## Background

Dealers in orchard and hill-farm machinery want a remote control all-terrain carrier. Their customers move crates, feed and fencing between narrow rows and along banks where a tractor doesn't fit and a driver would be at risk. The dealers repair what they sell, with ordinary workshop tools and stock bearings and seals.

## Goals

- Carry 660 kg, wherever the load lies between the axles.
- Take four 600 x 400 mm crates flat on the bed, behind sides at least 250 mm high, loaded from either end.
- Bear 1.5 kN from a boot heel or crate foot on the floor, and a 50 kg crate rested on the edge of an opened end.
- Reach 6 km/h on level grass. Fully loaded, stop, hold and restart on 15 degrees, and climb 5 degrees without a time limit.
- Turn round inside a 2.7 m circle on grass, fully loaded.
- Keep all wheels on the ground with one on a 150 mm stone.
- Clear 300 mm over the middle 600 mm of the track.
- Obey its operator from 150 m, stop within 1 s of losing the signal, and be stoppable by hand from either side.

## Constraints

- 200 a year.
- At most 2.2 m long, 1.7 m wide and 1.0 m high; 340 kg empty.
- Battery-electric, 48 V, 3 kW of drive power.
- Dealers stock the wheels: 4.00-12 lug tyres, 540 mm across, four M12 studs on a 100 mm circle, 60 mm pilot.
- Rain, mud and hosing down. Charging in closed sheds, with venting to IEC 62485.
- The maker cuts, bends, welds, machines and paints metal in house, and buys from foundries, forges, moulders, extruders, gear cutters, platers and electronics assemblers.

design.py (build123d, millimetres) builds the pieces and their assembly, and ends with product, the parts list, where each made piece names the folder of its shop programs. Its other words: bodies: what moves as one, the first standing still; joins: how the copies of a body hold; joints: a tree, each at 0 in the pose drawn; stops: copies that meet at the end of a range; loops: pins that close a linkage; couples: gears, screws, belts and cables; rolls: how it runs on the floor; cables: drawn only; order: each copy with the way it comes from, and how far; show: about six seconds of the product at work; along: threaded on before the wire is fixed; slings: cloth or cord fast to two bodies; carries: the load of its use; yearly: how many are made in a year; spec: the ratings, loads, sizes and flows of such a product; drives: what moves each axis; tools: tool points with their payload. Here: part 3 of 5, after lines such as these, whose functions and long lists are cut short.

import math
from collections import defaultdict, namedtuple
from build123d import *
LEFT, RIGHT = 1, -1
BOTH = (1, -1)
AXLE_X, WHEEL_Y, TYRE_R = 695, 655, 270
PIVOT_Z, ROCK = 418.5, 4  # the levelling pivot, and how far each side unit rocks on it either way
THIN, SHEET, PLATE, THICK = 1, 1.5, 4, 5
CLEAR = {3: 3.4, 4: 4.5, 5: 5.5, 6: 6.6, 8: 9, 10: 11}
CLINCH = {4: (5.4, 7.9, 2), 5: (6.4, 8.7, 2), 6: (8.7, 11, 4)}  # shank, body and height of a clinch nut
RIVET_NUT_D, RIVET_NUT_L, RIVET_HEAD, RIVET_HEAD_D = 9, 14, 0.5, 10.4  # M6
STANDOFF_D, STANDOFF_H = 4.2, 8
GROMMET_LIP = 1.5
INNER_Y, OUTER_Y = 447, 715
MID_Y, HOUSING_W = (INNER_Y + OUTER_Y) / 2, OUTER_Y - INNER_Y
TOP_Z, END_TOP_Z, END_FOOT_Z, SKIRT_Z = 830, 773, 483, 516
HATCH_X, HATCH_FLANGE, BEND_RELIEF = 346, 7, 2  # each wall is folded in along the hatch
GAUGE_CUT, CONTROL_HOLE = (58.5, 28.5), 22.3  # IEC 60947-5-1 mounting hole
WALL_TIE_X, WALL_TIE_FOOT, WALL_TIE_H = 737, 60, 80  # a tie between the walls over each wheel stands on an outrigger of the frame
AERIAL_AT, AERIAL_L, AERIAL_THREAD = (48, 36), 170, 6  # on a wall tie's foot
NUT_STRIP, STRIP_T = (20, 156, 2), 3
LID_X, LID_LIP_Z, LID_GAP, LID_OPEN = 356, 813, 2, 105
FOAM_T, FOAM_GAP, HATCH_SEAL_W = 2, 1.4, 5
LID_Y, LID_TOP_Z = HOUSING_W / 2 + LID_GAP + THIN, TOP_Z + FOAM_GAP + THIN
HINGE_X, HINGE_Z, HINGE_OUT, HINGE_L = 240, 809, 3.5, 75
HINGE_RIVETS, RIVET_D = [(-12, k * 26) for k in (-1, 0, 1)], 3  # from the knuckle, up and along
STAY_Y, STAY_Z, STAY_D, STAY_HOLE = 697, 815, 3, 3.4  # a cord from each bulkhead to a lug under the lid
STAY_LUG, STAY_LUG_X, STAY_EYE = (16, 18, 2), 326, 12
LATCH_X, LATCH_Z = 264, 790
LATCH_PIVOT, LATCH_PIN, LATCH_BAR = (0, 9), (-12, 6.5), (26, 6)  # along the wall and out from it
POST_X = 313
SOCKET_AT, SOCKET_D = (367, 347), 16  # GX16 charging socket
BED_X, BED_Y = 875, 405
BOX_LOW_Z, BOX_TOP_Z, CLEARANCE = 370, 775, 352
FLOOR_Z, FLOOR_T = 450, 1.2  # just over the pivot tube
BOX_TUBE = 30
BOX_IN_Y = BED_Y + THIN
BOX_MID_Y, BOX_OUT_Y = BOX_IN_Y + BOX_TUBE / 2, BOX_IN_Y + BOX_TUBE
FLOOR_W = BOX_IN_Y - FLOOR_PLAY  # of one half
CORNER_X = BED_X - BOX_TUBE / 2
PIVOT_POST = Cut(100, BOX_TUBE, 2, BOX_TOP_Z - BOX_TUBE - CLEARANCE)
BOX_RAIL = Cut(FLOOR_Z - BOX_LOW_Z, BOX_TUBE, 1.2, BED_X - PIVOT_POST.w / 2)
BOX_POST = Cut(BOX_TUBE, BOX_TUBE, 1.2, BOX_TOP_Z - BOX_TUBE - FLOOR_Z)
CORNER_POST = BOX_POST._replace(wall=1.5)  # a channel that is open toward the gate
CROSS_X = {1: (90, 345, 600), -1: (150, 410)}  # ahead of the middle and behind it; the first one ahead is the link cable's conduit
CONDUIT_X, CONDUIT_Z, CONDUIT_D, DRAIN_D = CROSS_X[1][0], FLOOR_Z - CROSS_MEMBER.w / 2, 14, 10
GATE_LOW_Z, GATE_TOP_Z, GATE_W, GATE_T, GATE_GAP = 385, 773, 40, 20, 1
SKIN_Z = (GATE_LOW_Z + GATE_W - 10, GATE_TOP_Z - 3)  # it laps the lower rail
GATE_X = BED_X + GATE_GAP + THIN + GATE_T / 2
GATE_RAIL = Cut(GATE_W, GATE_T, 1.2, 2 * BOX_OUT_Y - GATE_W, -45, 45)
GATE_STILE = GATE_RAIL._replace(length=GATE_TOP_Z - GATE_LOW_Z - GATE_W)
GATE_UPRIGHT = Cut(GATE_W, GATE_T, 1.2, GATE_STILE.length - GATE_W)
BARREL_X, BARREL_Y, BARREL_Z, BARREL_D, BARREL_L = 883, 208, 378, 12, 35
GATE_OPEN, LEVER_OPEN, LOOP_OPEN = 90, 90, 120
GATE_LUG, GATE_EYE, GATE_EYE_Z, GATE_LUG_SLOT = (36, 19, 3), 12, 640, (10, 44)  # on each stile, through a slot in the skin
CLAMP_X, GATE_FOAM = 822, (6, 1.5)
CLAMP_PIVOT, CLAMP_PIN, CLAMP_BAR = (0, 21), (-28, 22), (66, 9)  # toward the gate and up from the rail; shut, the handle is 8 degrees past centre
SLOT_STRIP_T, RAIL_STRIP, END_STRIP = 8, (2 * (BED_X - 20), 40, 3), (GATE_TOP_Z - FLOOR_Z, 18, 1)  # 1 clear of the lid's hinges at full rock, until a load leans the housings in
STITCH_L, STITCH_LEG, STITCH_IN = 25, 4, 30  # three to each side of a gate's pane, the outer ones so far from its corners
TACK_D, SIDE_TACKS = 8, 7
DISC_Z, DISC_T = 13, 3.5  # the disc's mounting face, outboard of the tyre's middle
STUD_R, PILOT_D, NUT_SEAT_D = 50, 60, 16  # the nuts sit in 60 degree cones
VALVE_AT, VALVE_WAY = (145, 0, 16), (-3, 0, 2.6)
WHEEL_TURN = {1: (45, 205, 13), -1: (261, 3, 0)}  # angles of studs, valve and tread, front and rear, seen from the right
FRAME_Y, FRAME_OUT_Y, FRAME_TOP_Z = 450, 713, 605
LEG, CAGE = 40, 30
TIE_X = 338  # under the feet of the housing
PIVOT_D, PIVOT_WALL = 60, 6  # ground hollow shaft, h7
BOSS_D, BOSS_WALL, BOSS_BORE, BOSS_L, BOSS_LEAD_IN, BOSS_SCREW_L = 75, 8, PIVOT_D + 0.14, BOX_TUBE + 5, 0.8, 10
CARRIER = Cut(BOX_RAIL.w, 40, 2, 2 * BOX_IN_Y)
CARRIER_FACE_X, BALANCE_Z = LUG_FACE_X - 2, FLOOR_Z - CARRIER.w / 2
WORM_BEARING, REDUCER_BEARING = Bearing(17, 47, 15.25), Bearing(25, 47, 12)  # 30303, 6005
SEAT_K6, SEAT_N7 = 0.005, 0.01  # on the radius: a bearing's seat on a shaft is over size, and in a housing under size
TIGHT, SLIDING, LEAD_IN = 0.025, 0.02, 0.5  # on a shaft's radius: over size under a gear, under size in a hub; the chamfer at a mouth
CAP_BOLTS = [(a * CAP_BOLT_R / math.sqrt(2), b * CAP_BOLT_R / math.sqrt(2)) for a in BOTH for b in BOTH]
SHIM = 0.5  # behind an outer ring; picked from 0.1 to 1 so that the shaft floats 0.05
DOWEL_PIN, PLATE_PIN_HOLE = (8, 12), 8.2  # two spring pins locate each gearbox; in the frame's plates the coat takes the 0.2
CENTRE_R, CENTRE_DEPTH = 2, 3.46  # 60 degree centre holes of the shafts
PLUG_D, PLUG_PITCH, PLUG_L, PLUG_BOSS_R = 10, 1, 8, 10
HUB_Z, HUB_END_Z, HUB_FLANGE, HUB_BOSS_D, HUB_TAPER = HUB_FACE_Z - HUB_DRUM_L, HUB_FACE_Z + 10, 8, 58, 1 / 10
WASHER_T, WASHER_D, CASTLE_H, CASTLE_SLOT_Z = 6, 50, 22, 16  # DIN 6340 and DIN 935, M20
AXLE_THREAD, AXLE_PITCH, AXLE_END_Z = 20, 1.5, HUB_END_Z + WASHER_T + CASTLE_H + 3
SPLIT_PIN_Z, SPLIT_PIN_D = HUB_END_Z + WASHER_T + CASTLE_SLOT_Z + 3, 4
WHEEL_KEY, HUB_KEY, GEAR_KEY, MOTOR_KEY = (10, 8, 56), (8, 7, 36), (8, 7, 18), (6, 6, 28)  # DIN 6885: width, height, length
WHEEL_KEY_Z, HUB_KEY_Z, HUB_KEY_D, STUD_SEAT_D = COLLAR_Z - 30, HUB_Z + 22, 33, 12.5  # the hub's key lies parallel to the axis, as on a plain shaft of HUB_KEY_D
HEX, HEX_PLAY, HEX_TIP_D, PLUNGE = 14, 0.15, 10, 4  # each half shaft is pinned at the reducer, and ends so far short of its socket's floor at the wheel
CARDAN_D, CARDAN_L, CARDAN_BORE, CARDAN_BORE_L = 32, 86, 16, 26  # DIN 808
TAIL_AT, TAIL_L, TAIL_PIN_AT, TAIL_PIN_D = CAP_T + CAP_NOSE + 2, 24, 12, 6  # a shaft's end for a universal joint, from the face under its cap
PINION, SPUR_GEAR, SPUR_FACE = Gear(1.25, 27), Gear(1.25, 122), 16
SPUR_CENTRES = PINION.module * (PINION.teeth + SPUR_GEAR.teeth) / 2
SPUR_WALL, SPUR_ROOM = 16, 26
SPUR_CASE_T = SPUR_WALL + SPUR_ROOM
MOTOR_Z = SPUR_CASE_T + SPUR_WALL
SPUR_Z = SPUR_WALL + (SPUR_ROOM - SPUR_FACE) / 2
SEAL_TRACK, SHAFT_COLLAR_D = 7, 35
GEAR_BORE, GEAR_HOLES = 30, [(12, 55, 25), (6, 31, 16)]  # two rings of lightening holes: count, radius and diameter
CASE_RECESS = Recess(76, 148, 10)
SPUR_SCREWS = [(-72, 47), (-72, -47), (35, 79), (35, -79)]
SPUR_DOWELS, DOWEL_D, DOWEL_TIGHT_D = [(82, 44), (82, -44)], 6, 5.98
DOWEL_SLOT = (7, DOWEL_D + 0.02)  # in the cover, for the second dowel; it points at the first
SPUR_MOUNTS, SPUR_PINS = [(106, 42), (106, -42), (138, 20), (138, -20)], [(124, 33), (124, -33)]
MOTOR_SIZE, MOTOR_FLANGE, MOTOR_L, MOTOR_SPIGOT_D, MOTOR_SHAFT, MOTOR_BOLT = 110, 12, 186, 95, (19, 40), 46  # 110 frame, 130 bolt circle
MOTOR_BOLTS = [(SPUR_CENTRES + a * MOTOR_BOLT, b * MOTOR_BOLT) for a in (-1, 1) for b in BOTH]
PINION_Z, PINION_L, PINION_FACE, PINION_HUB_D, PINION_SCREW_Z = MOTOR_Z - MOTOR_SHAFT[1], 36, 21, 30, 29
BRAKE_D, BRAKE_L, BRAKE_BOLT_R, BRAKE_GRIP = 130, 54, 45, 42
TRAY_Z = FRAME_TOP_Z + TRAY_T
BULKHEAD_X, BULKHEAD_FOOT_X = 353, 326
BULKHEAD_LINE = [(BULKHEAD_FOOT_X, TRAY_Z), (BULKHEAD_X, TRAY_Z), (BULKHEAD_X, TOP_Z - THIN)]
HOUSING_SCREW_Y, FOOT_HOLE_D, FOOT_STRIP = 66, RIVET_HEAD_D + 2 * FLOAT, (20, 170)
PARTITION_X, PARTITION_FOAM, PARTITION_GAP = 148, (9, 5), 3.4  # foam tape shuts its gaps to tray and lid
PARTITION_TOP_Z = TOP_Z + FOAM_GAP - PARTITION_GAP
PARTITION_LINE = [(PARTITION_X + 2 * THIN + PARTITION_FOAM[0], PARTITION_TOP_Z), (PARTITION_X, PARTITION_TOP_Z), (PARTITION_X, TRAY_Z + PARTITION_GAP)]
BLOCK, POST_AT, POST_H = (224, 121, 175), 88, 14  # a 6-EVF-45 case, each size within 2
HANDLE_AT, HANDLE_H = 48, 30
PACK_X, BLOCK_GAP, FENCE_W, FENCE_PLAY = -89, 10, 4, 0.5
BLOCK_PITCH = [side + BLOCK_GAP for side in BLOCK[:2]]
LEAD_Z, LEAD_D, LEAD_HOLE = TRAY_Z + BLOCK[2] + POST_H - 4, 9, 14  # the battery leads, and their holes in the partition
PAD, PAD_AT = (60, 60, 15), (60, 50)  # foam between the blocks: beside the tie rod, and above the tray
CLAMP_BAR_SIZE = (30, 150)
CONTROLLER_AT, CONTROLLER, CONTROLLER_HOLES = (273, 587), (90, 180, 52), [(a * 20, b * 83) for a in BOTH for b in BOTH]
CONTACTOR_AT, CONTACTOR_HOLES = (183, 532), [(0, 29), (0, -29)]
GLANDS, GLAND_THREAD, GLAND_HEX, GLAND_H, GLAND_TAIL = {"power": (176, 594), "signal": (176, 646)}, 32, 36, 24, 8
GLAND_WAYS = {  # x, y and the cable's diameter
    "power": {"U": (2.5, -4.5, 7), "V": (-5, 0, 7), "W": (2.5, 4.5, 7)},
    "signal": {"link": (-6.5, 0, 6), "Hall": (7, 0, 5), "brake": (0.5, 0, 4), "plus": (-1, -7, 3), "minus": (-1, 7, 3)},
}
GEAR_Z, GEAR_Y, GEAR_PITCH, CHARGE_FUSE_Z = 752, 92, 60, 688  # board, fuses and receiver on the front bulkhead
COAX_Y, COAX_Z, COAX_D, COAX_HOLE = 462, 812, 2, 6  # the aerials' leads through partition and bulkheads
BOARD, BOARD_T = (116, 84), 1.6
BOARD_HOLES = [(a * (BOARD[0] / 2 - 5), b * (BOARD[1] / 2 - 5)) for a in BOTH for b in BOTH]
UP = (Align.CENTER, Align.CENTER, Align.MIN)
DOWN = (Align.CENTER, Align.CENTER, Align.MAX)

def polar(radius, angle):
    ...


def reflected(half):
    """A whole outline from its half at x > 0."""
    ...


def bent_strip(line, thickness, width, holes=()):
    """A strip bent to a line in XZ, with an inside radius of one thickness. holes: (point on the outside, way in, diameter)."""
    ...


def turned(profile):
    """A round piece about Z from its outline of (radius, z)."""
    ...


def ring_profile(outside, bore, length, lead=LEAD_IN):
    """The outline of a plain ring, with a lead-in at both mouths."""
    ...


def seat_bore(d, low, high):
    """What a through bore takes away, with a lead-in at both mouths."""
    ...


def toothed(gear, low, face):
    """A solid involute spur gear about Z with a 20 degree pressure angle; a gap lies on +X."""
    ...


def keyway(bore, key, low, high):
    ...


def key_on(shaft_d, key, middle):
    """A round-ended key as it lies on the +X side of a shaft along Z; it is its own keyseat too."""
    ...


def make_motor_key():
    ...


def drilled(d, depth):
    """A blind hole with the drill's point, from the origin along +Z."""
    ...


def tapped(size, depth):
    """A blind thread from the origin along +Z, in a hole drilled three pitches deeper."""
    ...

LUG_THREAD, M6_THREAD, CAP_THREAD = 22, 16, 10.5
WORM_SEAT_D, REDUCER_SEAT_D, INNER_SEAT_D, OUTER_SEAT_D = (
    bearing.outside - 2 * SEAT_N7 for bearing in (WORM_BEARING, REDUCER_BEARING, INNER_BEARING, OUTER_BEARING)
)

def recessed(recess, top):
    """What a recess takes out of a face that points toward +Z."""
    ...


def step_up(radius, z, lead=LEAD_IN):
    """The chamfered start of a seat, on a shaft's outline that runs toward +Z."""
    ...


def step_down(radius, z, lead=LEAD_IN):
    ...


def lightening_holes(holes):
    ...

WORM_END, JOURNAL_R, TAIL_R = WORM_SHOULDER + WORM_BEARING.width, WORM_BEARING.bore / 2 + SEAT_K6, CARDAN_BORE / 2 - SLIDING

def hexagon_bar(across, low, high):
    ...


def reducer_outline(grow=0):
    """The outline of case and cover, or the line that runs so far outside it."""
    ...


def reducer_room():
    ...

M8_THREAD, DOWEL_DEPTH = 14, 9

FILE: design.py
def make_reducer_case():
    """A pocketed block; the motor's two upper screws reach through the cover into it."""
    outline, room, m6, m8, dowel = reducer_outline(), Plane.XY.offset(SPUR_WALL) * reducer_room(), tapped(6, M6_THREAD), tapped(8, M8_THREAD), drilled(DOWEL_TIGHT_D, DOWEL_DEPTH)
    seat, cap_hole, pin_hole = seat_bore(REDUCER_SEAT_D, 0, SPUR_WALL), tapped(6, CAP_THREAD), drilled(DOWEL_PIN[0], DOWEL_DEPTH)
    recess = recessed(CASE_RECESS, SPUR_WALL)
    with BuildPart() as case:
        extrude(outline, amount=SPUR_CASE_T)
        extrude(room, amount=SPUR_ROOM, mode=Mode.SUBTRACT)
        add([seat, recess], mode=Mode.SUBTRACT)
        with Locations(*CAP_BOLTS):
            add(cap_hole, mode=Mode.SUBTRACT)
        with Locations(*SPUR_MOUNTS):
            add(m8, mode=Mode.SUBTRACT)
        with Locations(*SPUR_PINS):
            add(pin_hole, mode=Mode.SUBTRACT)
        for centres, hole in ((SPUR_SCREWS, m6), (MOTOR_BOLTS[2:], m8), (SPUR_DOWELS, dowel)):
            with Locations(*(Plane((x, y, SPUR_CASE_T), z_dir=(0, 0, -1)) for x, y in centres)):
                add(hole, mode=Mode.SUBTRACT)
    return case.part


PINION_HOLE_D, MOTOR_RECESS = 50, 4


def dowel_slot():
    with BuildSketch() as slot:
        with Locations(SPUR_DOWELS[1]):
            SlotOverall(*DOWEL_SLOT, rotation=90)
    return slot.sketch


def make_reducer_cover():
    """Carries the gear's second bearing and centres the motor. One dowel locates it in a reamed hole; the other only clocks it, in a slot."""
    outline, slot, seat, cap_hole = reducer_outline(), dowel_slot(), seat_bore(REDUCER_SEAT_D, 0, SPUR_WALL), tapped(6, CAP_THREAD)
    with BuildPart() as cover:
        extrude(outline, amount=SPUR_WALL)
        extrude(slot, amount=SPUR_WALL, mode=Mode.SUBTRACT)
        add(seat, mode=Mode.SUBTRACT)
        with Locations((SPUR_CENTRES, 0, SPUR_WALL)):
            CounterBoreHole(PINION_HOLE_D / 2, MOTOR_SPIGOT_D / 2, MOTOR_RECESS)
            Cone(MOTOR_SPIGOT_D / 2, MOTOR_SPIGOT_D / 2 + LEAD_IN, LEAD_IN, align=DOWN, mode=Mode.SUBTRACT)
        with Locations(*(Plane((x, y, SPUR_WALL), z_dir=(0, 0, -1)) for x, y in CAP_BOLTS)):
            add(cap_hole, mode=Mode.SUBTRACT)
        for centres, d in ((SPUR_DOWELS[:1], DOWEL_D), (SPUR_SCREWS, CLEAR[6]), (MOTOR_BOLTS[:2], 8), (MOTOR_BOLTS[2:], CLEAR[8])):
            with Locations(*centres):
                Hole(d / 2)
    return cover.part


SHAFT_R, GEAR_SEAT_R, GEAR_KEY_Z = REDUCER_BEARING.bore / 2 + SEAT_K6, GEAR_BORE / 2 + TIGHT, SPUR_Z + SPUR_FACE - GEAR_KEY[2] / 2 - 0.5
SHAFT_SHOULDERS, SHAFT_ENDS = (SPUR_WALL + SHIM, SPUR_CASE_T - SHIM), (-TAIL_AT - TAIL_L, MOTOR_Z + TAIL_AT + TAIL_L)
SHAFT_PINS_Z = (-TAIL_AT - TAIL_PIN_AT, MOTOR_Z + TAIL_AT + TAIL_PIN_AT)
SHAFT_PROFILE = [(0, SHAFT_ENDS[0] + CENTRE_DEPTH), (CENTRE_R, SHAFT_ENDS[0]), *step_up(TAIL_R, SHAFT_ENDS[0], 1), (TAIL_R, -SEAL_TRACK - 8), (SHAFT_R, -SEAL_TRACK),
                 (SHAFT_R, SHAFT_SHOULDERS[0]), *step_up(GEAR_SEAT_R, SHAFT_SHOULDERS[0]), (GEAR_SEAT_R, SPUR_Z + SPUR_FACE),
                 (SHAFT_COLLAR_D / 2, SPUR_Z + SPUR_FACE), (SHAFT_COLLAR_D / 2, SHAFT_SHOULDERS[1]), (SHAFT_R, SHAFT_SHOULDERS[1]),
                 (SHAFT_R, MOTOR_Z + SEAL_TRACK), (TAIL_R, MOTOR_Z + SEAL_TRACK + 8), *step_down(TAIL_R, SHAFT_ENDS[1], 1), (CENTRE_R, SHAFT_ENDS[1]), (0, SHAFT_ENDS[1] - CENTRE_DEPTH)]


def make_gear_key():
    return key_on(GEAR_BORE, GEAR_KEY, GEAR_KEY_Z)


def make_reducer_shaft():
    """The reducer's output, with a cross-drilled tail toward each wheel; two cones lead its lip seals on."""
    seat = make_gear_key()
    with BuildPart() as shaft:
        add(turned(SHAFT_PROFILE))
        add(seat, mode=Mode.SUBTRACT)
        with Locations(*((0, 0, z) for z in SHAFT_PINS_Z)):
            Cylinder(TAIL_PIN_D / 2, CARDAN_D, rotation=(0, 90, 0), mode=Mode.SUBTRACT)
    return shaft.part


def make_reducer_gear():
    teeth, seat, slot = toothed(SPUR_GEAR, 0, SPUR_FACE), seat_bore(GEAR_BORE, 0, SPUR_FACE), keyway(GEAR_BORE, GEAR_KEY, 0, SPUR_FACE)
    with BuildPart() as gear:
        add(teeth)
        add([seat, slot], mode=Mode.SUBTRACT)
        for ring in GEAR_HOLES:
            with Locations(*lightening_holes(ring)):
                Hole(ring[2] / 2)
    return gear.part


PINION_BORE = MOTOR_SHAFT[0]

def make_pinion():
    """Keyed on the motor's shaft, with a set screw a quarter turn from the key."""
    teeth, seat, slot = toothed(PINION, 0, PINION_FACE), seat_bore(PINION_BORE, 0, PINION_L), keyway(MOTOR_SHAFT[0], MOTOR_KEY, 0, PINION_L)
    with BuildPart() as pinion:
        add(teeth)
        Cylinder(PINION_HUB_D / 2, PINION_L, align=UP)
        add([seat, slot], mode=Mode.SUBTRACT)
        with Locations(Plane((0, 0, PINION_SCREW_Z), z_dir=(0, 1, 0))):
            Cylinder(2.5, PINION_HUB_D, align=UP, mode=Mode.SUBTRACT)
    return pinion.part


# The motor's Z runs from its flange to its tail.
MOTOR_BOX_Z, MOTOR_BOX_TOP = 58, MOTOR_SIZE / 2 + 14
BRAKE_BOLTS = [polar(BRAKE_BOLT_R, angle) for angle in (60, 180, -60)]
MOTOR_GLANDS = [(-13, 0), (0, 0), (13, 0), (0, 20)]  # three phases and the Hall sensors


def make_motor_stator():
    """A ribbed aluminium frame with its flange, terminal box and the room for the rotor."""
    hole = tapped(5, 10)
    with BuildPart() as motor:
        with BuildSketch():
            RectangleRounded(MOTOR_SIZE, MOTOR_SIZE, 9)
            with GridLocations(2 * MOTOR_BOLT, 2 * MOTOR_BOLT, 2, 2):
                Circle(CLEAR[8] / 2, mode=Mode.SUBTRACT)
        extrude(amount=MOTOR_FLANGE)
        Cylinder(MOTOR_SPIGOT_D / 2 - 0.02, MOTOR_RECESS - 0.5, align=DOWN)
        Cylinder(MOTOR_SIZE / 2 - 1, MOTOR_L, align=UP)
        with BuildSketch(Plane.XY.offset(MOTOR_FLANGE + 14)):
            with PolarLocations(MOTOR_SIZE / 2 - 1, 20, start_angle=9):
                Rectangle(9, 8)
        extrude(amount=MOTOR_L - MOTOR_FLANGE - 32, mode=Mode.SUBTRACT)
        with Locations((MOTOR_BOX_TOP - 12, 0, MOTOR_BOX_Z + 6)):
            Box(24, 50, 52)
        add(turned([(0, -5), (12.55, -5), (12.55, 28), (31, 28), (31, MOTOR_L - 28), (8.55, MOTOR_L - 28), (8.55, MOTOR_L), (0, MOTOR_L)]), mode=Mode.SUBTRACT)
        with Locations(*(Plane((x, y, MOTOR_L), z_dir=(0, 0, -1)) for x, y in BRAKE_BOLTS)):
            add(hole, mode=Mode.SUBTRACT)
    return motor.part


def make_motor_rotor():
    """Shaft and magnets; the tail is a hexagon for the brake disc."""
    r, end, seat = MOTOR_SHAFT[0] / 2 - SLIDING, -MOTOR_SHAFT[1], make_motor_key()
    tail = hexagon_bar(HEX, MOTOR_L + 1, MOTOR_L + 20)
    with BuildPart() as rotor:
        add(turned([(0, end), *step_up(r, end), (r, end + PINION_L), (12.5, end + PINION_L), (12.5, 28.1), (16, 28.1),
                    (16, 34), (30.4, 34), (30.4, MOTOR_L - 34), (16, MOTOR_L - 34),
                    (16, MOTOR_L - 28.1), (8.5, MOTOR_L - 28.1), (8.5, MOTOR_L + 1), (0, MOTOR_L + 1)]))
        add(tail)
        add(seat, mode=Mode.SUBTRACT)
    return rotor.part


def make_brake_body():
    """Friction flange, armature and coil pot in one closed case, with the hand release lever on +X."""
    with BuildPart() as brake:
        Cylinder(BRAKE_D / 2, BRAKE_L, align=UP)
        chamfer(brake.edges().sort_by(Axis.Z)[-1], 1)
        with Locations((BRAKE_D / 2 + 6, 0, 30)):
            Box(18, 12, 6)
        add(turned([(0, 0), (12, 0), (12, 5), (38.5, 5), (38.5, 13), (12, 13), (12, 24), (0, 24)]), mode=Mode.SUBTRACT)
        with Locations(*((x, y, BRAKE_L) for x, y in BRAKE_BOLTS)):
            CounterBoreHole(CLEAR[5] / 2, 5, BRAKE_L - BRAKE_GRIP)
    return brake.part


def make_brake_disc():
    socket = hexagon_bar(HEX + HEX_PLAY, 0, 20)
    with BuildPart() as disc:
        add(turned([(0, 2), (11.9, 2), (11.9, 5.1), (38, 5.1), (38, 12.9), (11.9, 12.9), (11.9, 20), (0, 20)]))
        add(socket, mode=Mode.SUBTRACT)
    return disc.part


# ---------------------------------------------------------------- electrics but for the controls

BULKHEAD_HOLES = [
    *(((TIE_X, s * HOUSING_SCREW_Y, TRAY_Z), (0, 0, 1), FOOT_HOLE_D) for s in BOTH),
    *(((BULKHEAD_X, s * (STAY_Y - MID_Y), STAY_Z), (-1, 0, 0), STAY_HOLE) for s in BOTH),  # the outer one takes the lid's stay
    ((BULKHEAD_X, 0, COAX_Z), (-1, 0, 0), COAX_HOLE),
]
PARTITION_HOLES = [*(((PARTITION_X, s * BLOCK_PITCH[1] / 2, LEAD_Z), (1, 0, 0), LEAD_HOLE) for s in BOTH), ((PARTITION_X, MID_Y - COAX_Y, COAX_Z), (1, 0, 0), COAX_HOLE)]
GEAR_NUTS = [*((a * GEAR_Y, GEAR_Z + b * GEAR_PITCH / 2) for a in BOTH for b in BOTH), *((a * GEAR_PITCH / 2, CHARGE_FUSE_Z) for a in BOTH)]
GEAR_HOLES_IN_BULKHEAD = [*(((BULKHEAD_X, y, GEAR_Z + z), (-1, 0, 0), STANDOFF_D) for y, z in BOARD_HOLES), *(((BULKHEAD_X, y, z), (-1, 0, 0), CLINCH[4][0]) for y, z in GEAR_NUTS)]


def make_rear_bulkhead():
    return bent_strip(BULKHEAD_LINE, THIN, HOUSING_W - 2 * THIN, BULKHEAD_HOLES)


def make_front_bulkhead():
    """It carries the board, both fuses and the receiver."""
    return bent_strip(BULKHEAD_LINE, THIN, HOUSING_W - 2 * THIN, BULKHEAD_HOLES + GEAR_HOLES_IN_BULKHEAD)


def make_partition():
    """Shuts the batteries off from all that switches, from tray to lid; it is seam welded to both walls, and stiffens the outer one beside the controls."""
    return bent_strip(PARTITION_LINE, THIN, HOUSING_W - 2 * THIN, PARTITION_HOLES)


def make_partition_seal():
    """Foam tape on the partition's flange and on the tray under it, drawn as thick as it is before it is squeezed."""
    with BuildPart() as tape:
        Box(PARTITION_FOAM[0], HOUSING_W - 2 * HATCH_FLANGE, PARTITION_FOAM[1], align=UP)
    return tape.part


def strip(size, holes, d=CLEAR[6], thickness=STRIP_T):
    with BuildPart() as bar:
        with BuildSketch():
            RectangleRounded(*size, 4)
            with Locations(*holes):
                Circle(d / 2, mode=Mode.SUBTRACT)
        extrude(amount=thickness)
    return bar.part


def make_foot_strip():
    """Clamps a bulkhead's thin foot, whose holes are wide enough for the scatter of two weldments."""
    return strip(FOOT_STRIP, [(0, s * HOUSING_SCREW_Y) for s in BOTH])


def make_battery_bar():
    """Lies across the middle of two blocks, 65 from their terminals."""
    return strip(CLAMP_BAR_SIZE, [(0, 0)])


def make_battery_fence():
    """Welded on the tray round the feet of all four blocks."""
    opening = [side + pitch + FENCE_PLAY for side, pitch in zip(BLOCK, BLOCK_PITCH)]
    with BuildPart() as fence:
        with BuildSketch():
            RectangleRounded(*(side + 2 * FENCE_W for side in opening), 3 + FENCE_W)
            RectangleRounded(*opening, 3, mode=Mode.SUBTRACT)
        extrude(amount=PLATE)
    return fence.part


def make_battery_pad():
    """Foam that presses the blocks apart against the fence, whichever way they are off size; drawn as thick as it is before they squeeze it."""
    with BuildPart() as pad:
        Box(*PAD, align=UP)
    return pad.part


def make_battery():
    """A sealed 12 V block with two bolted terminals and a carrying handle beside each."""
    length, width, height = BLOCK
    with BuildPart() as block:
        with BuildSketch():
            RectangleRounded(length, width, 6)
        extrude(amount=height)
        with Locations(*((s * POST_AT, 0, height) for s in BOTH)):
            Cylinder(8, POST_H, align=UP)
        with BuildSketch(*(Plane.YZ.offset(s * HANDLE_AT) for s in BOTH)):
            with Locations((0, height)):
                RectangleRounded(width - 16, 2 * HANDLE_H, 12)
                RectangleRounded(width - 24, 2 * HANDLE_H - 8, 8, mode=Mode.SUBTRACT)
        extrude(amount=8, both=True)
    return block.part


def make_interface_board():
    """Mixes the radio's two channels for its side, switches brake and contactor, and keeps both sides' stop loops shut only while its own side is fit to drive."""
    with BuildPart() as board:
        with BuildSketch():
            RectangleRounded(*BOARD, 3)
            with Locations(*BOARD_HOLES):
                Circle(1.6, mode=Mode.SUBTRACT)
        extrude(amount=BOARD_T)
    return board.part


EAR = 3


def eared_box(size, ear, holes, d):
    """A bought unit on a base plate whose ears are screwed down."""
    with BuildPart() as unit:
        with BuildSketch():
            RectangleRounded(size[0], size[1], 3)
            with Locations(*holes):
                Circle(d / 2, mode=Mode.SUBTRACT)
        extrude(amount=EAR)
        with BuildSketch():
            RectangleRounded(size[0], size[1] - 2 * ear, 3)
        extrude(amount=size[2])
    return unit.part


CONTROLLER_STUDS = {"plus": -54, "minus": 54, "U": -18, "V": 0, "W": 18}


def make_controller():
    """Five power studs on top, two signal sockets beside them, and fins along both flanks."""
    length, _, height = CONTROLLER
    with BuildPart() as unit:
        add(eared_box(CONTROLLER, 15, CONTROLLER_HOLES, CLEAR[5]))
        with Locations(*((s * length / 2, 0, z) for s in BOTH for z in range(10, height - 4, 8))):
            Box(10, CONTROLLER[1], 4.5, mode=Mode.SUBTRACT)
        with Locations(*((0, y, height) for y in CONTROLLER_STUDS.values())):
            Cylinder(6.5, POST_H, align=UP)
        with Locations(*((-28, s * 36, height) for s in BOTH)):
            Box(12, 18, 8, align=UP)
    return unit.part


CONTACTOR, CONTACTOR_STUD = (44, 70, 62), 12


def make_contactor():
    with BuildPart() as unit:
        add(eared_box(CONTACTOR, 12, CONTACTOR_HOLES, CLEAR[5]))
        with Locations(*((0, s * CONTACTOR_STUD, CONTACTOR[2]) for s in BOTH)):
            Cylinder(6.5, POST_H, align=UP)
    return unit.part


EAR_HOLES, FUSE, FUSE_STUD, RECEIVER = [(0, s * GEAR_PITCH / 2) for s in BOTH], (26, 72, 20), 15, (30, 72, 14)


def fuse_holder():
    """A fuse between the two studs of its holder."""
    with BuildPart() as unit:
        add(eared_box(FUSE, 12, EAR_HOLES, CLEAR[4]))
        with Locations(*((0, s * FUSE_STUD, FUSE[2]) for s in BOTH)):
            Cylinder(6, 10, align=UP)
        with Locations((0, 0, FUSE[2])):
            Box(12, 16, 7, align=UP)
    return unit.part


def make_receiver():
    return eared_box(RECEIVER, 12, EAR_HOLES, CLEAR[4])


def make_aerial():
    """A rubber whip that hangs from its threaded socket; z = 0 is the sheet's underside."""
    r = AERIAL_THREAD / 2
    return turned([(0, -AERIAL_L), (2.5, -AERIAL_L), (4, 2 - AERIAL_L), (5, -40), (6.5, -34), (6.5, 0), (r, 0), (r, 10), (0, 10)])


def grommet(hole_d, bore_d):
    """A rubber grommet in thin sheet; z = 0 is the sheet's near face."""
    r, bore, lip = hole_d / 2, bore_d / 2, GROMMET_LIP
    return turned([(bore, -THIN - lip), (r + lip, -THIN - lip), (r + lip, -THIN), (r, -THIN), (r, 0), (r + lip, 0), (r + lip, lip), (bore, lip)])


def gland(name):
    """A cable gland whose insert grips each lead; z = 0 is the top of the tray."""
    flats, r = hexagon_bar(GLAND_HEX, 0, 5), GLAND_THREAD / 2
    with BuildPart() as body:
        add(turned([(0, -GLAND_TAIL), (r, -GLAND_TAIL), (r, 0), (r + 1, 0), *step_down(r + 1, GLAND_H, 4), (0, GLAND_H)]))
        add(flats)
        for x, y, d in GLAND_WAYS[name].values():
            with Locations((x, y)):
                Hole(d / 2 + 0.1)
    return body.part


def make_rail_grommet():
    """A sleeve through both walls of the box rail that grips the link cable."""
    r, bore, wall = CONDUIT_D / 2, GLAND_WAYS["signal"]["link"][2] / 2 + 0.1, BOX_RAIL.wall
    return turned([(bore, -BOX_TUBE), (r, -BOX_TUBE), (r, -2), (r + 1.5, -2), (r + 1.5, 0), (r, 0), (r, wall), (r + 1.5, wall), (r + 1.5, wall + 2), (bore, wall + 2)])


# The controls' Z points out of the wall, from its outer face.
GAUGE_DEPTH, BLOCK_DEPTH, SOCKET_DEPTH, STOP_STROKE = 16, 42, 14, 4


def make_gauge():
    """A battery gauge that snaps into its cut-out."""
    width, height = GAUGE_CUT
    with BuildPart() as gauge:
        with BuildSketch():
            RectangleRounded(33.5, 61.5, 1.5)
        extrude(amount=2.5)
        with Locations((-1, 0, 2.5)):
            Box(12, 44, 1, mode=Mode.SUBTRACT)
        with Locations(*((-11.5, y, 2.5) for y in (-7, 7))):
            Cylinder(2, 0.8, align=UP)
        Box(height - 0.4, width - 0.4, GAUGE_DEPTH, align=DOWN)
        with BuildSketch(Plane.YZ):
            Polygon(*reflected([(width / 2 - 0.3, -9), (width / 2 + 0.4, -THIN - 0.1)]), align=None)
        extrude(amount=5, both=True)
    return gauge.part


def operator(outside, bore, height):
    """The collar of a 22 mm operator, with its threaded barrel through the wall."""
    return turned([(0, -16), (11, -16), (11, 0), (outside / 2, 0), *step_down(outside / 2, height, 1), (bore / 2, height), (bore / 2, 3), (0, 3)])


def make_stop_collar():
    return operator(30, 20.2, 15)


def make_stop_head():
    return turned([(0, 7), (10, 7), (10, 19), (17, 20), (19, 24), (19, 31), (16.5, 34), (9, 35), (0, 35)])


def make_selector_ring():
    return operator(29, 23.2, 19)


def make_selector_knob():
    with BuildPart() as knob:
        add(turned([(0, 3), (11.5, 3), (11.5, 22), (0, 22)]))
        with BuildSketch(Plane.XY.offset(22)):
            with Locations((-2, 0)):
                RectangleRounded(28, 8, 2.5)
        extrude(amount=12, taper=4)
    return knob.part


def make_contact_block():
    """The operator's ring nut with its contacts behind it."""
    with BuildPart() as block:
        Cylinder(15, 18, align=DOWN)
        with Locations((0, 0, -18)):
            Box(28, 28, BLOCK_DEPTH - 18, align=DOWN)
        Cylinder(11, 17, align=DOWN, mode=Mode.SUBTRACT)
    return block.part


def make_charge_socket():
    r = SOCKET_D / 2
    return turned([(0, -SOCKET_DEPTH), (r, -SOCKET_DEPTH), (r, 0), (9.5, 0), (9.5, 1.5), (r, 1.5), (r, 7), (r - 1.5, 7), (r - 1.5, 3), (0, 3)])


def make_socket_nut():
    return nut(SOCKET_D, 19, 3)


# ---------------------------------------------------------------- standard parts

def shank(size, length):
    return [(0, -length), (size / 2 - 0.6, -length), (size / 2, 0.6 - length), (size / 2, 0)]


def socket_screw(size, length, head, key):
    """A screw from the outline of its head above z = 0, with a hexagon socket in the top."""
    top = head[-1][1]
    socket = hexagon_bar(key, top - 0.4 * size, top + 1)
    with BuildPart() as screw:
        add(turned([*shank(size, length), *head, (0, top)]))
        add(socket, mode=Mode.SUBTRACT)
    return screw.part


def cap_screw(size, length):
    """ISO 4762"""
    r, key = {3: (2.75, 2.5), 4: (3.5, 3), 5: (4.25, 4), 6: (5, 5), 8: (6.5, 6), 10: (8, 8)}[size]
    return socket_screw(size, length, [(r, 0), *step_down(r, size, 0.1 * size)], key)


def make_cover_screw():
    """ISO 7380"""
    return socket_screw(6, 16, [(5.25, 0), (5.25, 0.6), (4.7, 1.5), (3.7, 2.5), (2.5, 3.3)], 4)


def flange_screw(length):
    """ISO 7380-2"""
    return socket_screw(6, length, [(6.8, 0), (6.8, 1.2), (5, 1.2), (3.9, 2.5), (2.5, 3.3)], 4)


def make_sunk_screw():
    """ISO 10642"""
    socket = hexagon_bar(4, -2.4, 1)
    with BuildPart() as screw:
        add(turned([*shank(6, 20)[:3], (3, -3.72), (6.72, 0), (0, 0)]))
        add(socket, mode=Mode.SUBTRACT)
    return screw.part


def set_screw(size, length):
    """ISO 4026"""
    socket = hexagon_bar(size / 2, -0.4 * size, 1)
    with BuildPart() as screw:
        add(turned([*shank(size, length), (0, 0)]))
        add(socket, mode=Mode.SUBTRACT)
    return screw.part


def nut(size, across, height, crown=(), depth=None):
    """A hexagon nut with chamfered corners; crown is the outline of what stands on it."""
    corner, blank = across / math.sqrt(3), hexagon_bar(across, 0, height)
    cone = 0.6 * (corner - across / 2)
    with BuildPart() as piece:
        add(blank)
        add(turned([(0, 0), (across / 2 - 0.1, 0), (corner + 0.1, cone), (corner + 0.1, height - cone), (across / 2 - 0.1, height), (0, height)]), mode=Mode.INTERSECT)
        if crown:
            add(turned([(0, height), *crown, (0, crown[-1][1])]))
        Cylinder(size / 2, depth or 2 * height, align=UP, mode=Mode.SUBTRACT)
    return piece.part


def lock_nut(size):
    """ISO 7040"""
    across, height, top = {6: (10, 5.2, 7), 8: (13, 6.8, 9.2), 12: (18, 10.8, 14.4)}[size]
    return nut(size, across, height, [(0.47 * across, height), (0.4 * across, top)])


STUD_L, NUT_THREAD_L = DISC_T + 20, 23


def make_wheel_nut():
    """A long closed nut with a 60 degree seat; z = 0 is the disc's face."""
    slope, r = math.tan(math.radians(30)), NUT_SEAT_D / 2
    flats = Pos(0, 0, 6) * nut(12, 19, 18)
    with BuildPart() as closed:
        with BuildSketch(Plane.XZ):
            with BuildLine():
                Polyline((0, 31), (0, NUT_THREAD_L), (6, NUT_THREAD_L), (6, -2), (r - 2 * slope, -2), (r + 4 * slope, 4), (r + 4 * slope, 6), (8.5, 7), (8.5, 25))
                ThreePointArc((8.5, 25), (5.2, 29.4), (0, 31))
            make_face()
        revolve(axis=Axis.Z)
        add(flats)
    return closed.part


def make_wheel_stud():
    """Its knurled neck is pressed into the hub; z = 0 is the hub's face."""
    r = STUD_SEAT_D / 2 + 0.02
    return turned([(0, -HUB_FLANGE - 4), (9, -HUB_FLANGE - 4), (9, -HUB_FLANGE), (r, -HUB_FLANGE), (r, -1), (6, -0.5), *step_down(6, STUD_L, 0.8), (0, STUD_L)])


def make_castle_nut():
    body = nut(AXLE_THREAD, 30, CASTLE_SLOT_Z, [(14, CASTLE_SLOT_Z), (14, CASTLE_H)])
    with BuildPart() as castle:
        add(body)
        with Locations((0, 0, CASTLE_H)):
            with PolarLocations(0, 3):
                Box(32, 4.5, CASTLE_H - CASTLE_SLOT_Z, align=DOWN, mode=Mode.SUBTRACT)
    return castle.part


def washer(bore, outside, thickness):
    return turned([(bore / 2, 0), (outside / 2, 0), (outside / 2, thickness), (bore / 2, thickness)])


def make_split_pin():
    """ISO 1234, along X; its eye lies just outside a slot of the nut, and one leg is bent over the axle's end."""
    r, eye, bend, end = SPLIT_PIN_D / 2 - 0.1, 17.5, -AXLE_THREAD / 2 - 0.2, AXLE_END_Z - SPLIT_PIN_Z + 0.1
    with BuildPart() as pin:
        with BuildSketch(Plane.XZ):
            with Locations((eye, 0)):
                Circle(3.7)
                Circle(1.8, mode=Mode.SUBTRACT)
            Polygon((bend, -r), (bend, end), (-4, end), (-4, end + r), (bend - r, end + r), (bend - r, 0), (-16, 0), (-16, -r), align=None)
        extrude(amount=r + 0.1, both=True)
        add(Plane.YZ * turned([(0, bend - 1), (r, bend - 1), (r, eye - 2.5), (0, eye - 2.5)]))
    return pin.part


def spring_pin(d, length):
    """ISO 8752"""
    return turned([(0.3 * d, 0), *step_up(d / 2, 0), *step_down(d / 2, length), (0.3 * d, length)])


def make_breather():
    """A plug with a baffle inside and a hood over its filter."""
    flats = hexagon_bar(14, 1, 7)
    with BuildPart() as breather:
        add(turned([*shank(PLUG_D, PLUG_L)[:3], (PLUG_D / 2, 10), (8, 10), *step_down(8, 18, 2), (0, 18)]))
        add(flats)
        with Locations((0, 0, 9.5)):
            Cylinder(2, PLUG_L + 10, align=DOWN, mode=Mode.SUBTRACT)
        with Locations((0, 0, 8.5)):
            Cylinder(1, 2 * PLUG_D, rotation=(0, 90, 0), mode=Mode.SUBTRACT)
    return breather.part


def make_dowel():
    return turned([(0, 0), *step_up(DOWEL_D / 2, 0, 0.6), *step_down(DOWEL_D / 2, 16, 0.6), (0, 16)])


TIE_ROD_L = 200


def make_tie_rod():
    return turned([*shank(6, TIE_ROD_L), (0, 0)])


def make_rivet_nut():
    """A thin-head rivet nut; z = 0 is the face that it is set in."""
    r = RIVET_NUT_D / 2
    return turned([(3, -RIVET_NUT_L), (r, -RIVET_NUT_L), (r, 0), (RIVET_HEAD_D / 2, 0), (RIVET_HEAD_D / 2, RIVET_HEAD), (3, RIVET_HEAD)])


def make_grease_nipple():
    """DIN 71412"""
    flats = hexagon_bar(7, 0, 3)
    with BuildPart() as nipple:
        add(turned([*shank(6, 5.5), (2.4, 3), (2.4, 5), (3.25, 6.5), (3.25, 8), (2, 10), (0, 10)]))
        add(flats)
    return nipple.part


def o_ring(bore, cord):
    with BuildPart() as ring:
        Torus((bore + cord) / 2, cord / 2)
    return ring.part


def shim(bore, outside):
    """DIN 988"""
    return turned([(bore / 2, 0), (outside / 2 - 0.1, 0), (outside / 2 - 0.1, SHIM), (bore / 2, SHIM)])


def clinch_nut(size):
    neck, body, height = CLINCH[size]
    return turned([(size / 2, -0.9), (neck / 2, -0.9), (neck / 2, 0), (body / 2, 0), (body / 2, height), (size / 2, height)])


def make_standoff():
    return turned([(1.5, 0), (STANDOFF_D / 2, 0), (STANDOFF_D / 2, STANDOFF_H), (1.5, STANDOFF_H)])


def bearing_ring(bearing, outer):
    """A ring of a rolling bearing; the outer one takes in the balls and shields."""
    bore, outside, width = bearing
    race = bore / 2 + 0.16 * (outside - bore)
    track = [(race, 0.25 * width), (race - 1.5, 0.4 * width), (race - 1.5, 0.6 * width), (race, 0.75 * width)]
    if outer:
        return turned([(race + 0.05, 0.5), (outside / 2 - 5, 0.5), (outside / 2 - 5, 0), *step_up(outside / 2, 0, 0.3), *step_down(outside / 2, width, 0.3),
                       (outside / 2 - 5, width), (outside / 2 - 5, width - 0.5), (race + 0.05, width - 0.5), *((r + 0.05, z) for r, z in reversed(track))])
    plain = ring_profile(2 * race, bore, width, 0.6)
    return turned([*plain[:2], *track, *plain[2:]])


def lip_seal(seal):
    """DIN 3760, open toward z = 0, the oil's side."""
    r, big, width = seal.bore / 2, seal.outside / 2, seal.width
    return turned([(r, 1.5), (r + 1.2, 0.5), (r + 2, 0.5), (r + 2, width - 2), (big - 1.5, width - 2), (big - 1.5, 0), (big, 0), (big, width), (r + 1, width), (r + 1, 3)])


def make_hinge_rivet():
    grip = LID_GAP + THIN
    head = [(RIVET_D / 2, 0), (2.6, 0), (2, 1), (1, 1.6), (0, 1.8)]
    return turned([*((r, -grip - z) for r, z in reversed(head)), *head])


# ---------------------------------------------------------------- where every copy sits

X, Y, Z = Vector(1, 0, 0), Vector(0, 1, 0), Vector(0, 0, 1)
SIDE = {LEFT: "left", RIGHT: "right"}
END = {1: "front", -1: "rear"}
UNIT = {side: f"{name} side unit" for side, name in SIDE.items()}
BAR = "balance bar"
places, bodies = defaultdict(list), {"chassis": []}
joins, joints, loops, stops, slings, couples, drives, tyres, cables = [], [], [], [], [], [], [], [], []


def flip(vector, side):
    """A point or direction of the left side, taken to the side asked for."""
    x, y, z = vector
    return Vector(x, side * y, z)


def at(origin, z=Z, x=X, side=LEFT):
    """The place of a piece: its origin, and the ways its Z and X point, given for the left side."""
    return Plane(flip(origin, side), x_dir=flip(x, side), z_dir=flip(z, side)).location


def upright(y, thickness, side, x=0, z=0):
    """The place of a flat piece that stands lengthwise, between y and y + thickness from the middle."""
    return at((x, side * y + thickness * (side == LEFT), z), -Y)


def point(place, local):
    return (place * Pos(local)).position


def way(place, local=Z):
    return point(place, local) - place.position


def copy_of(piece, place, body):
    """Puts one more copy of a piece on a body, and gives its name."""
    places[piece].append(place)
    name = f"{piece}-{len(places[piece])}"
    bodies.setdefault(body, []).append(name)
    return name


def put(names, origin=Z, travel=60, **more):
    """A step of the assembly."""
    return {"put": [names] if isinstance(names, str) else list(names), "from": origin, "travel": travel, **more}


def led(step, *path):
    """The same step by a way of several moves, given from its place outward."""
    return {"put": step["put"], "path": list(path)}


def grouped(name, steps, origin=Z, travel=60, **more):
    """Steps that are done aside, and the one that puts their result in place."""
    return [{"group": name, "steps": steps}, put(f"@{name}", origin, travel, **more)]


def join(how, one, *others):
    joins.extend([one, other, how] for other in others)


def hinge(name, on, place, axis, **more):
    """A body on a hinge of the same name; place is a point of the axis."""
    joints.append({"name": name, "type": "hinge", "on": on, "moves": name, "at": place, "axis": axis, **more})


def toggle(name, kind, place, on, pivot, pin):
    """A toggle latch: its base, its lever, and the wire bail that hangs in the lever's eyes; gives their names."""
    lever_name = {"Latch": "lever", "Clamp": "handle"}[kind]
    base = copy_of(f"{kind} base", place, on)
    lever = copy_of(f"{kind} {lever_name}", place, name)
    loop = copy_of(f"{kind} loop", place, f"{name} loop")
    hinge(name, on, point(place, (pivot[0], 0, pivot[1])), way(place, Y), range=[0, LEVER_OPEN], after={f"{name} loop": LOOP_OPEN}, holds_by=[lever, base])
    hinge(f"{name} loop", name, point(place, (pin[0], 0, pin[1])), way(place, -Y), slack=True)
    return [base, lever, loop]


def cargo_box():
    """The welded box with its pivot tube; gives its steps and the copies that other groups meet."""
    body, rails, tops, posts, bosses, corners = "chassis", {}, {}, {}, {}, {1: {}, -1: {}}
    low = (BOX_LOW_Z + FLOOR_Z) / 2
    cross = {e: [copy_of("Cross member", at((e * x, -BOX_IN_Y, CONDUIT_Z), Y, Z), body) for x in CROSS_X[e]] for e in BOTH}
    ends = {e: copy_of("End member", at((e * CORNER_X, -BOX_IN_Y, low), Y, Z), body) for e in BOTH}
    carrier = copy_of("Balance carrier", at((CARRIER_FACE_X - CARRIER.h / 2, -BOX_IN_Y, BALANCE_Z), Y, Z), body)
    pin = copy_of("Balance pin", at((CARRIER_FACE_X, 0, BALANCE_Z), X, Z), body)
    for side in BOTH:
        posts[side] = copy_of("Pivot post", at((0, BOX_MID_Y, CLEARANCE), side=side), body)
        bosses[side] = copy_of("Pivot boss", at((0, BOX_IN_Y, PIVOT_Z), Y, -Z, side), body)
        for e in BOTH:
            rails[side, e] = copy_of("Box rail", at((e * PIVOT_POST.w / 2, BOX_MID_Y, low), e * X, Z, side), body)
            join("weld", rails[side, e], posts[side], ends[e], *cross[e])
        join("weld", posts[side], bosses[side])
    floor = {side: copy_of("Floor", at((0, FLOOR_W / 2, FLOOR_Z), Z, Y, side), body) for side in BOTH}
    join("weld", carrier, pin, *(rails[side, -1] for side in BOTH))
    for half in floor.values():
        join("weld", half, *cross[1], *cross[-1], carrier, *ends.values())  # a stitch weld in every valley, on every member
    join("weld", *floor.values())  # a butt seam, stitched 25 in every 75
    steps = [put(ends[1]), put([rails[side, 1] for side in BOTH], -Z, 80), put(posts.values(), -X), *(put(bosses[side], side * Y) for side in BOTH),
             put([rails[side, -1] for side in BOTH], -Z, 80), put([*cross[1], *cross[-1], ends[-1]], -Z, 80),
             *grouped("carrier", [put(carrier), put(pin, X)], -Z, 80), *grouped("floor", [put(floor[LEFT]), put(floor[RIGHT], -Y)], Z, 350)]
    for side in BOTH:
        tops[side] = copy_of("Box top rail", at((-BED_X, BOX_MID_Y, BOX_TOP_Z - BOX_TUBE / 2), X, Z, side), body)
        stands = {e: copy_of("Box post", at((e * POST_X, BOX_MID_Y, FLOOR_Z), side=side), body) for e in BOTH}
        sheet = copy_of("Side sheet", upright(BED_Y, THIN, side, z=(BOX_TOP_Z + FLOOR_Z + FLOOR_T) / 2), body)
        for e in BOTH:
            corners[e][side] = copy_of("Corner post", at((e * (BED_X - CORNER_POST.h), side * BOX_MID_Y, FLOOR_Z), Z, -e * Y), body)
            for stand in (stands[e], corners[e][side]):
                join("weld", stand, rails[side, e], tops[side], sheet)
        join("weld", tops[side], posts[side], sheet)
        tacks = [copy_of("Tack weld", at(((2 * k + 1 - SIDE_TACKS) * BED_X / (SIDE_TACKS + 0.5), BED_Y + TACK_D / 2 - 0.5, BOX_TOP_Z), side=side), body) for k in range(SIDE_TACKS)]
        join("weld", sheet, floor[side])
        join("weld", tops[side], *tacks)
        steps += [put([*stands.values(), *(corners[e][side] for e in BOTH)], side * Y), put(tops[side]), led(put(sheet), -3 * side * Y, 350 * Z), put(tacks, Z, 20)]
    for e in BOTH:
        steps += gate(e, ends[e], tops, corners[e])
    steps += [put(copy_of("Pivot tube", at((0, 0, PIVOT_Z), Y), body), Y, 1200),
              put([copy_of("Boss screw", at((0, BOX_MID_Y, PIVOT_Z - PIVOT_D / 2 - BOSS_SCREW_L), -Z, side=side), body) for side in BOTH], -Z, 30)]
    for side in BOTH:
        cushion = copy_of("Rail strip", at((0, BOX_OUT_Y, GATE_TOP_Z - RAIL_STRIP[1] / 2), Y, X, side), body)
        join("glue", cushion, tops[side])
        steps.append(put(cushion, side * Y, 20))
    return steps, rails, floor


def gate_beads(e, body, skin, stiles, centre, top_rail):
    """The welds that show on a gate's outside: stitches round both panes, tacks along their sills, and the frame's seams."""
    out, middle, face = e * X, (GATE_LOW_Z + GATE_TOP_Z) / 2, e * (GATE_X + GATE_T / 2)
    wide, high, beads = GATE_RAIL.length / 4 - GATE_W / 2, GATE_UPRIGHT.length / 2, []

    def bead(piece, on, origin, z, x):
        beads.append(copy_of(piece, at(origin, z, x), body))
        join("weld", on, beads[-1])

    for s, stile in zip(BOTH, stiles):
        pane = Vector(e * (GATE_X - GATE_T / 2), s * GATE_RAIL.length / 4, middle)
        for inward, half, reach in ((Z, high, wide), (-Z, high, wide), (Y, wide, high), (-Y, wide, high)):
            for k in (-1, 0, 1):
                bead("Stitch weld", skin, pane - inward * half + out.cross(inward) * k * (reach - STITCH_IN), out.cross(inward), out)
        for k in BOTH:
            bead("Tack weld", skin, pane + (0, k * (wide - STITCH_IN) / 2, TACK_D / 2 - high), out, Y)
            bead("Mitre weld", stile, (face, s * GATE_RAIL.length / 2, middle + k * GATE_STILE.length / 2), out, (0, s, k))
        bead("Butt weld", centre, (face, 0, middle + s * (high - 1)), out, Y)
    bead("Tack weld", top_rail, (face, 0, GATE_TOP_Z - GATE_W / 2), out, Y)
    return put(beads, out, 20)

def gate(e, end_member, top_rails, corner_posts):
    """A drop gate with its two barrel hinges, two toggle clamps and two stays."""
    name, x, middle = f"{END[e]} gate", e * GATE_X, (GATE_LOW_Z + GATE_TOP_Z) / 2
    low, high = (copy_of("Gate rail", at((x, -GATE_RAIL.length / 2, middle + s * GATE_STILE.length / 2), Y, s * Z), name) for s in (-1, 1))
    stiles = [copy_of("Gate stile", at((x, s * GATE_RAIL.length / 2, GATE_LOW_Z + GATE_W / 2), Z, s * Y), name) for s in BOTH]
    centre = copy_of("Gate upright", at((x, 0, GATE_LOW_Z + GATE_W), Z, Y), name)
    skin = copy_of("Gate skin", at((e * (BED_X + GATE_GAP), 0, sum(SKIN_Z) / 2), e * X, e * Y), name)
    for piece in (*stiles, centre):
        join("weld", piece, low, high)
    join("weld", skin, low, high, centre, *stiles)
    steps, seals, stays, after, catches = [], [], [], {}, []
    built = [put(skin), put([low, high], e * X), put([*stiles, centre], e * X), gate_beads(e, name, skin, stiles, centre, high)]
    for side, stile in zip(BOTH, stiles):
        axis = (e * BARREL_X, BARREL_Y, BARREL_Z)
        socket = copy_of("Gate hinge socket", at(axis, -Y, Z, side), name)
        pin = copy_of("Gate hinge pin", at(axis, Y, -e * X, side), "chassis")
        place = at((e * CLAMP_X, BOX_MID_Y, BOX_TOP_Z), Z, e * X, side)
        clamp = f"{END[e]} {SIDE[side]} clamp"
        hook = copy_of("Clamp hook", place, name)
        parts = toggle(clamp, "Clamp", place, "chassis", CLAMP_PIVOT, CLAMP_PIN)
        join("weld", socket, low)
        join("weld", pin, end_member)
        join("weld", hook, high)
        join("weld", parts[0], top_rails[side])
        lug = copy_of("Gate lug", at((e * (GATE_X - GATE_T / 2), side * BOX_MID_Y + e * GATE_LUG[2] / 2, GATE_EYE_Z), -e * Y, Z), name)
        stays.append(copy_of("Gate stay", at((0, side * BOX_MID_Y, 0), Z, e * X), "chassis"))
        seals.append(copy_of("Gate seal", at((e * (BED_X + GATE_GAP), BOX_IN_Y, FLOOR_Z + BOX_POST.length / 2), -e * X, Z, side), name))
        slings.append([stays[-1], "chassis", name])
        join("weld", lug, stile)
        join("tie", stays[-1], corner_posts[side], lug)
        join("glue", seals[-1], skin)
        gate_strip, post_strip = (copy_of("End strip", at((along, BOX_OUT_Y, (FLOOR_Z + GATE_TOP_Z) / 2), Y, Z, side), on)
                                  for along, on in ((x, name), (e * (BED_X - END_STRIP[1] / 2), "chassis")))
        join("glue", gate_strip, stile)
        join("glue", post_strip, corner_posts[side])
        built += [put(socket, -Z), put(hook), put(lug, -e * X, 30), put(gate_strip, side * Y, 20)]
        steps += [put(pin, side * Y, 40), {"put": parts, "path": [10 * e * X, 60 * Z]}, put(post_strip, side * Y, 20)]
        after[clamp], after[f"{clamp} loop"], catches = LEVER_OPEN, LOOP_OPEN, [parts[2], hook]
    hinge(name, "chassis", (e * BARREL_X, 0, BARREL_Z), e * Y, range=[0, GATE_OPEN], after=after, holds_by=catches)
    return [*grouped(name, [*built, put(seals, -e * X, 20)], e * X), *steps, {"put": stays, "in_place": "tied"}]


def housing(side):
    """Gives the steps that weld the housing, those that hang its lid once all is inside, and its outer wall."""
    body, lid_name, out = UNIT[side], f"{SIDE[side]} lid", side * Y
    inner = copy_of("Inner wall", at((0, INNER_Y, 0), Y, -side * X, side), body)
    outer = copy_of(f"{SIDE[side].title()} wall", at((0, OUTER_Y, 0), -Y, side * X, side), body)
    caps = [copy_of("End cap", at((0, MID_Y, 0), Z, e * X, side), body) for e in BOTH]
    bulkheads = [copy_of(f"{END[e].title()} bulkhead", at((0, MID_Y, 0), Z, e * X, side), body) for e in BOTH]
    partition = copy_of("Partition", at((0, MID_Y, 0), side=side), body)
    seals = [copy_of("Lid seal", at((e * (LID_X + HATCH_X) / 2, MID_Y, TOP_Z), side=side), body) for e in BOTH]
    for cap, bulkhead, seal in zip(caps, bulkheads, seals):
        join("weld", cap, inner, outer)  # corner welds, ground flush
        join("weld", bulkhead, inner, outer)
        join("glue", seal, cap)
    join("weld", partition, inner, outer)
    tape = copy_of("Partition seal", at((PARTITION_X + 2 * THIN + PARTITION_FOAM[0] / 2, MID_Y, PARTITION_TOP_Z + (PARTITION_GAP - PARTITION_FOAM[1]) / 2), side=side), body)
    join("glue", tape, partition)
    ties = [copy_of("Wall tie", at((e * WALL_TIE_X, MID_Y, FRAME_TOP_Z + CAGE), Z, -e * X, side), body) for e in BOTH]
    for tie in ties:
        join("weld", tie, inner, outer)
    for wall, y in ((inner, INNER_Y + HATCH_FLANGE - HATCH_SEAL_W / 2), (outer, OUTER_Y - HATCH_FLANGE + HATCH_SEAL_W / 2)):
        seals.append(copy_of("Hatch seal", at((0, y, TOP_Z), side=side), body))
        join("glue", seals[-1], wall)
    clinched = [*(copy_of("Standoff", board_place(side) * Pos(x, y, -STANDOFF_H), body) for x, y in BOARD_HOLES),
                *(copy_of("Clinch nut M4", at((BULKHEAD_X, MID_Y + y, z), X, Z, side), body) for y, z in GEAR_NUTS)]
    join("press", bulkheads[0], *clinched)
    lid = copy_of("Lid", at((0, MID_Y, 0), Z, Y, side), lid_name)
    steps = [put(inner), put(caps, out), *grouped(f"{SIDE[side]} bulkhead", [put(bulkheads[0]), put(clinched, X, 20)], out),
             put([bulkheads[1], partition, *ties], out), put(outer, out)]
    lid_steps, rivets, stays, after, aside = [put(lid)], [], [], {}, {}
    for e, bulkhead in zip(BOTH, bulkheads):
        place = at((e * HINGE_X, INNER_Y, HINGE_Z), -Y, Z, side)
        leaves = [copy_of("Hinge fixed leaf", place, body), copy_of("Hinge lid leaf", place, lid_name)]
        rivets += [copy_of("Hinge rivet", place * Pos(up, along, LID_GAP), body) for up, along in HINGE_RIVETS]
        place = at((e * LATCH_X, OUTER_Y, LATCH_Z), Y, Z, side)
        latch = f"{SIDE[side]} {END[e]} latch"
        keeper = copy_of("Latch keeper", place, lid_name)
        parts = toggle(latch, "Latch", place, body, LATCH_PIVOT, LATCH_PIN)
        join("weld", parts[0], outer)
        lug = copy_of("Stay lug", at((e * STAY_LUG_X, side * STAY_Y, LID_TOP_Z - THIN), -e * X, e * Y), lid_name)
        stays.append(copy_of("Lid stay", at((0, STAY_Y, 0), Z, e * X, side), body))
        slings.append([stays[-1], body, lid_name])
        join("weld", lid, leaves[1], keeper, lug)
        join("tie", stays[-1], bulkhead, lug)
        steps.append(put(parts, out))
        lid_steps += [put([*leaves, lug], -Z), put(keeper, out)]
        after[latch], after[f"{latch} loop"], aside[parts[2]], catches = LEVER_OPEN, LOOP_OPEN, 20 * out, [parts[2], keeper]
    hinge(lid_name, body, flip((0, INNER_Y - HINGE_OUT, HINGE_Z), side), side * X, range=[0, LID_OPEN], after=after, holds_by=catches)
    closing = [put([tape, *seals[:2]]), put(seals[2:]), *grouped(lid_name, lid_steps, aside=aside), put(rivets, -out, 20), {"put": stays, "in_place": "tied"}]
    return steps, closing, outer


def road_wheel(side, e, body):
    """Tyre, rim, disc and valve, in one step."""
    studs, valve, tread = (Vector(polar(1, angle)[0], 0, polar(1, angle)[1]) for angle in WHEEL_TURN[e])
    centre = (e * AXLE_X, WHEEL_Y, TYRE_R)
    rim = at(centre, Y, valve, side)
    parts = [
        copy_of("Tyre", at(flip(centre, side), -Y, tread), body),
        copy_of("Rim", rim, body),
        copy_of("Wheel disc", at(centre, Y, studs, side), body),
        copy_of("Valve", rim * Plane(VALVE_AT, z_dir=VALVE_WAY).location, body),
    ]
    tyres.append([body, parts[0]])
    return put(parts, side * Y, 130)
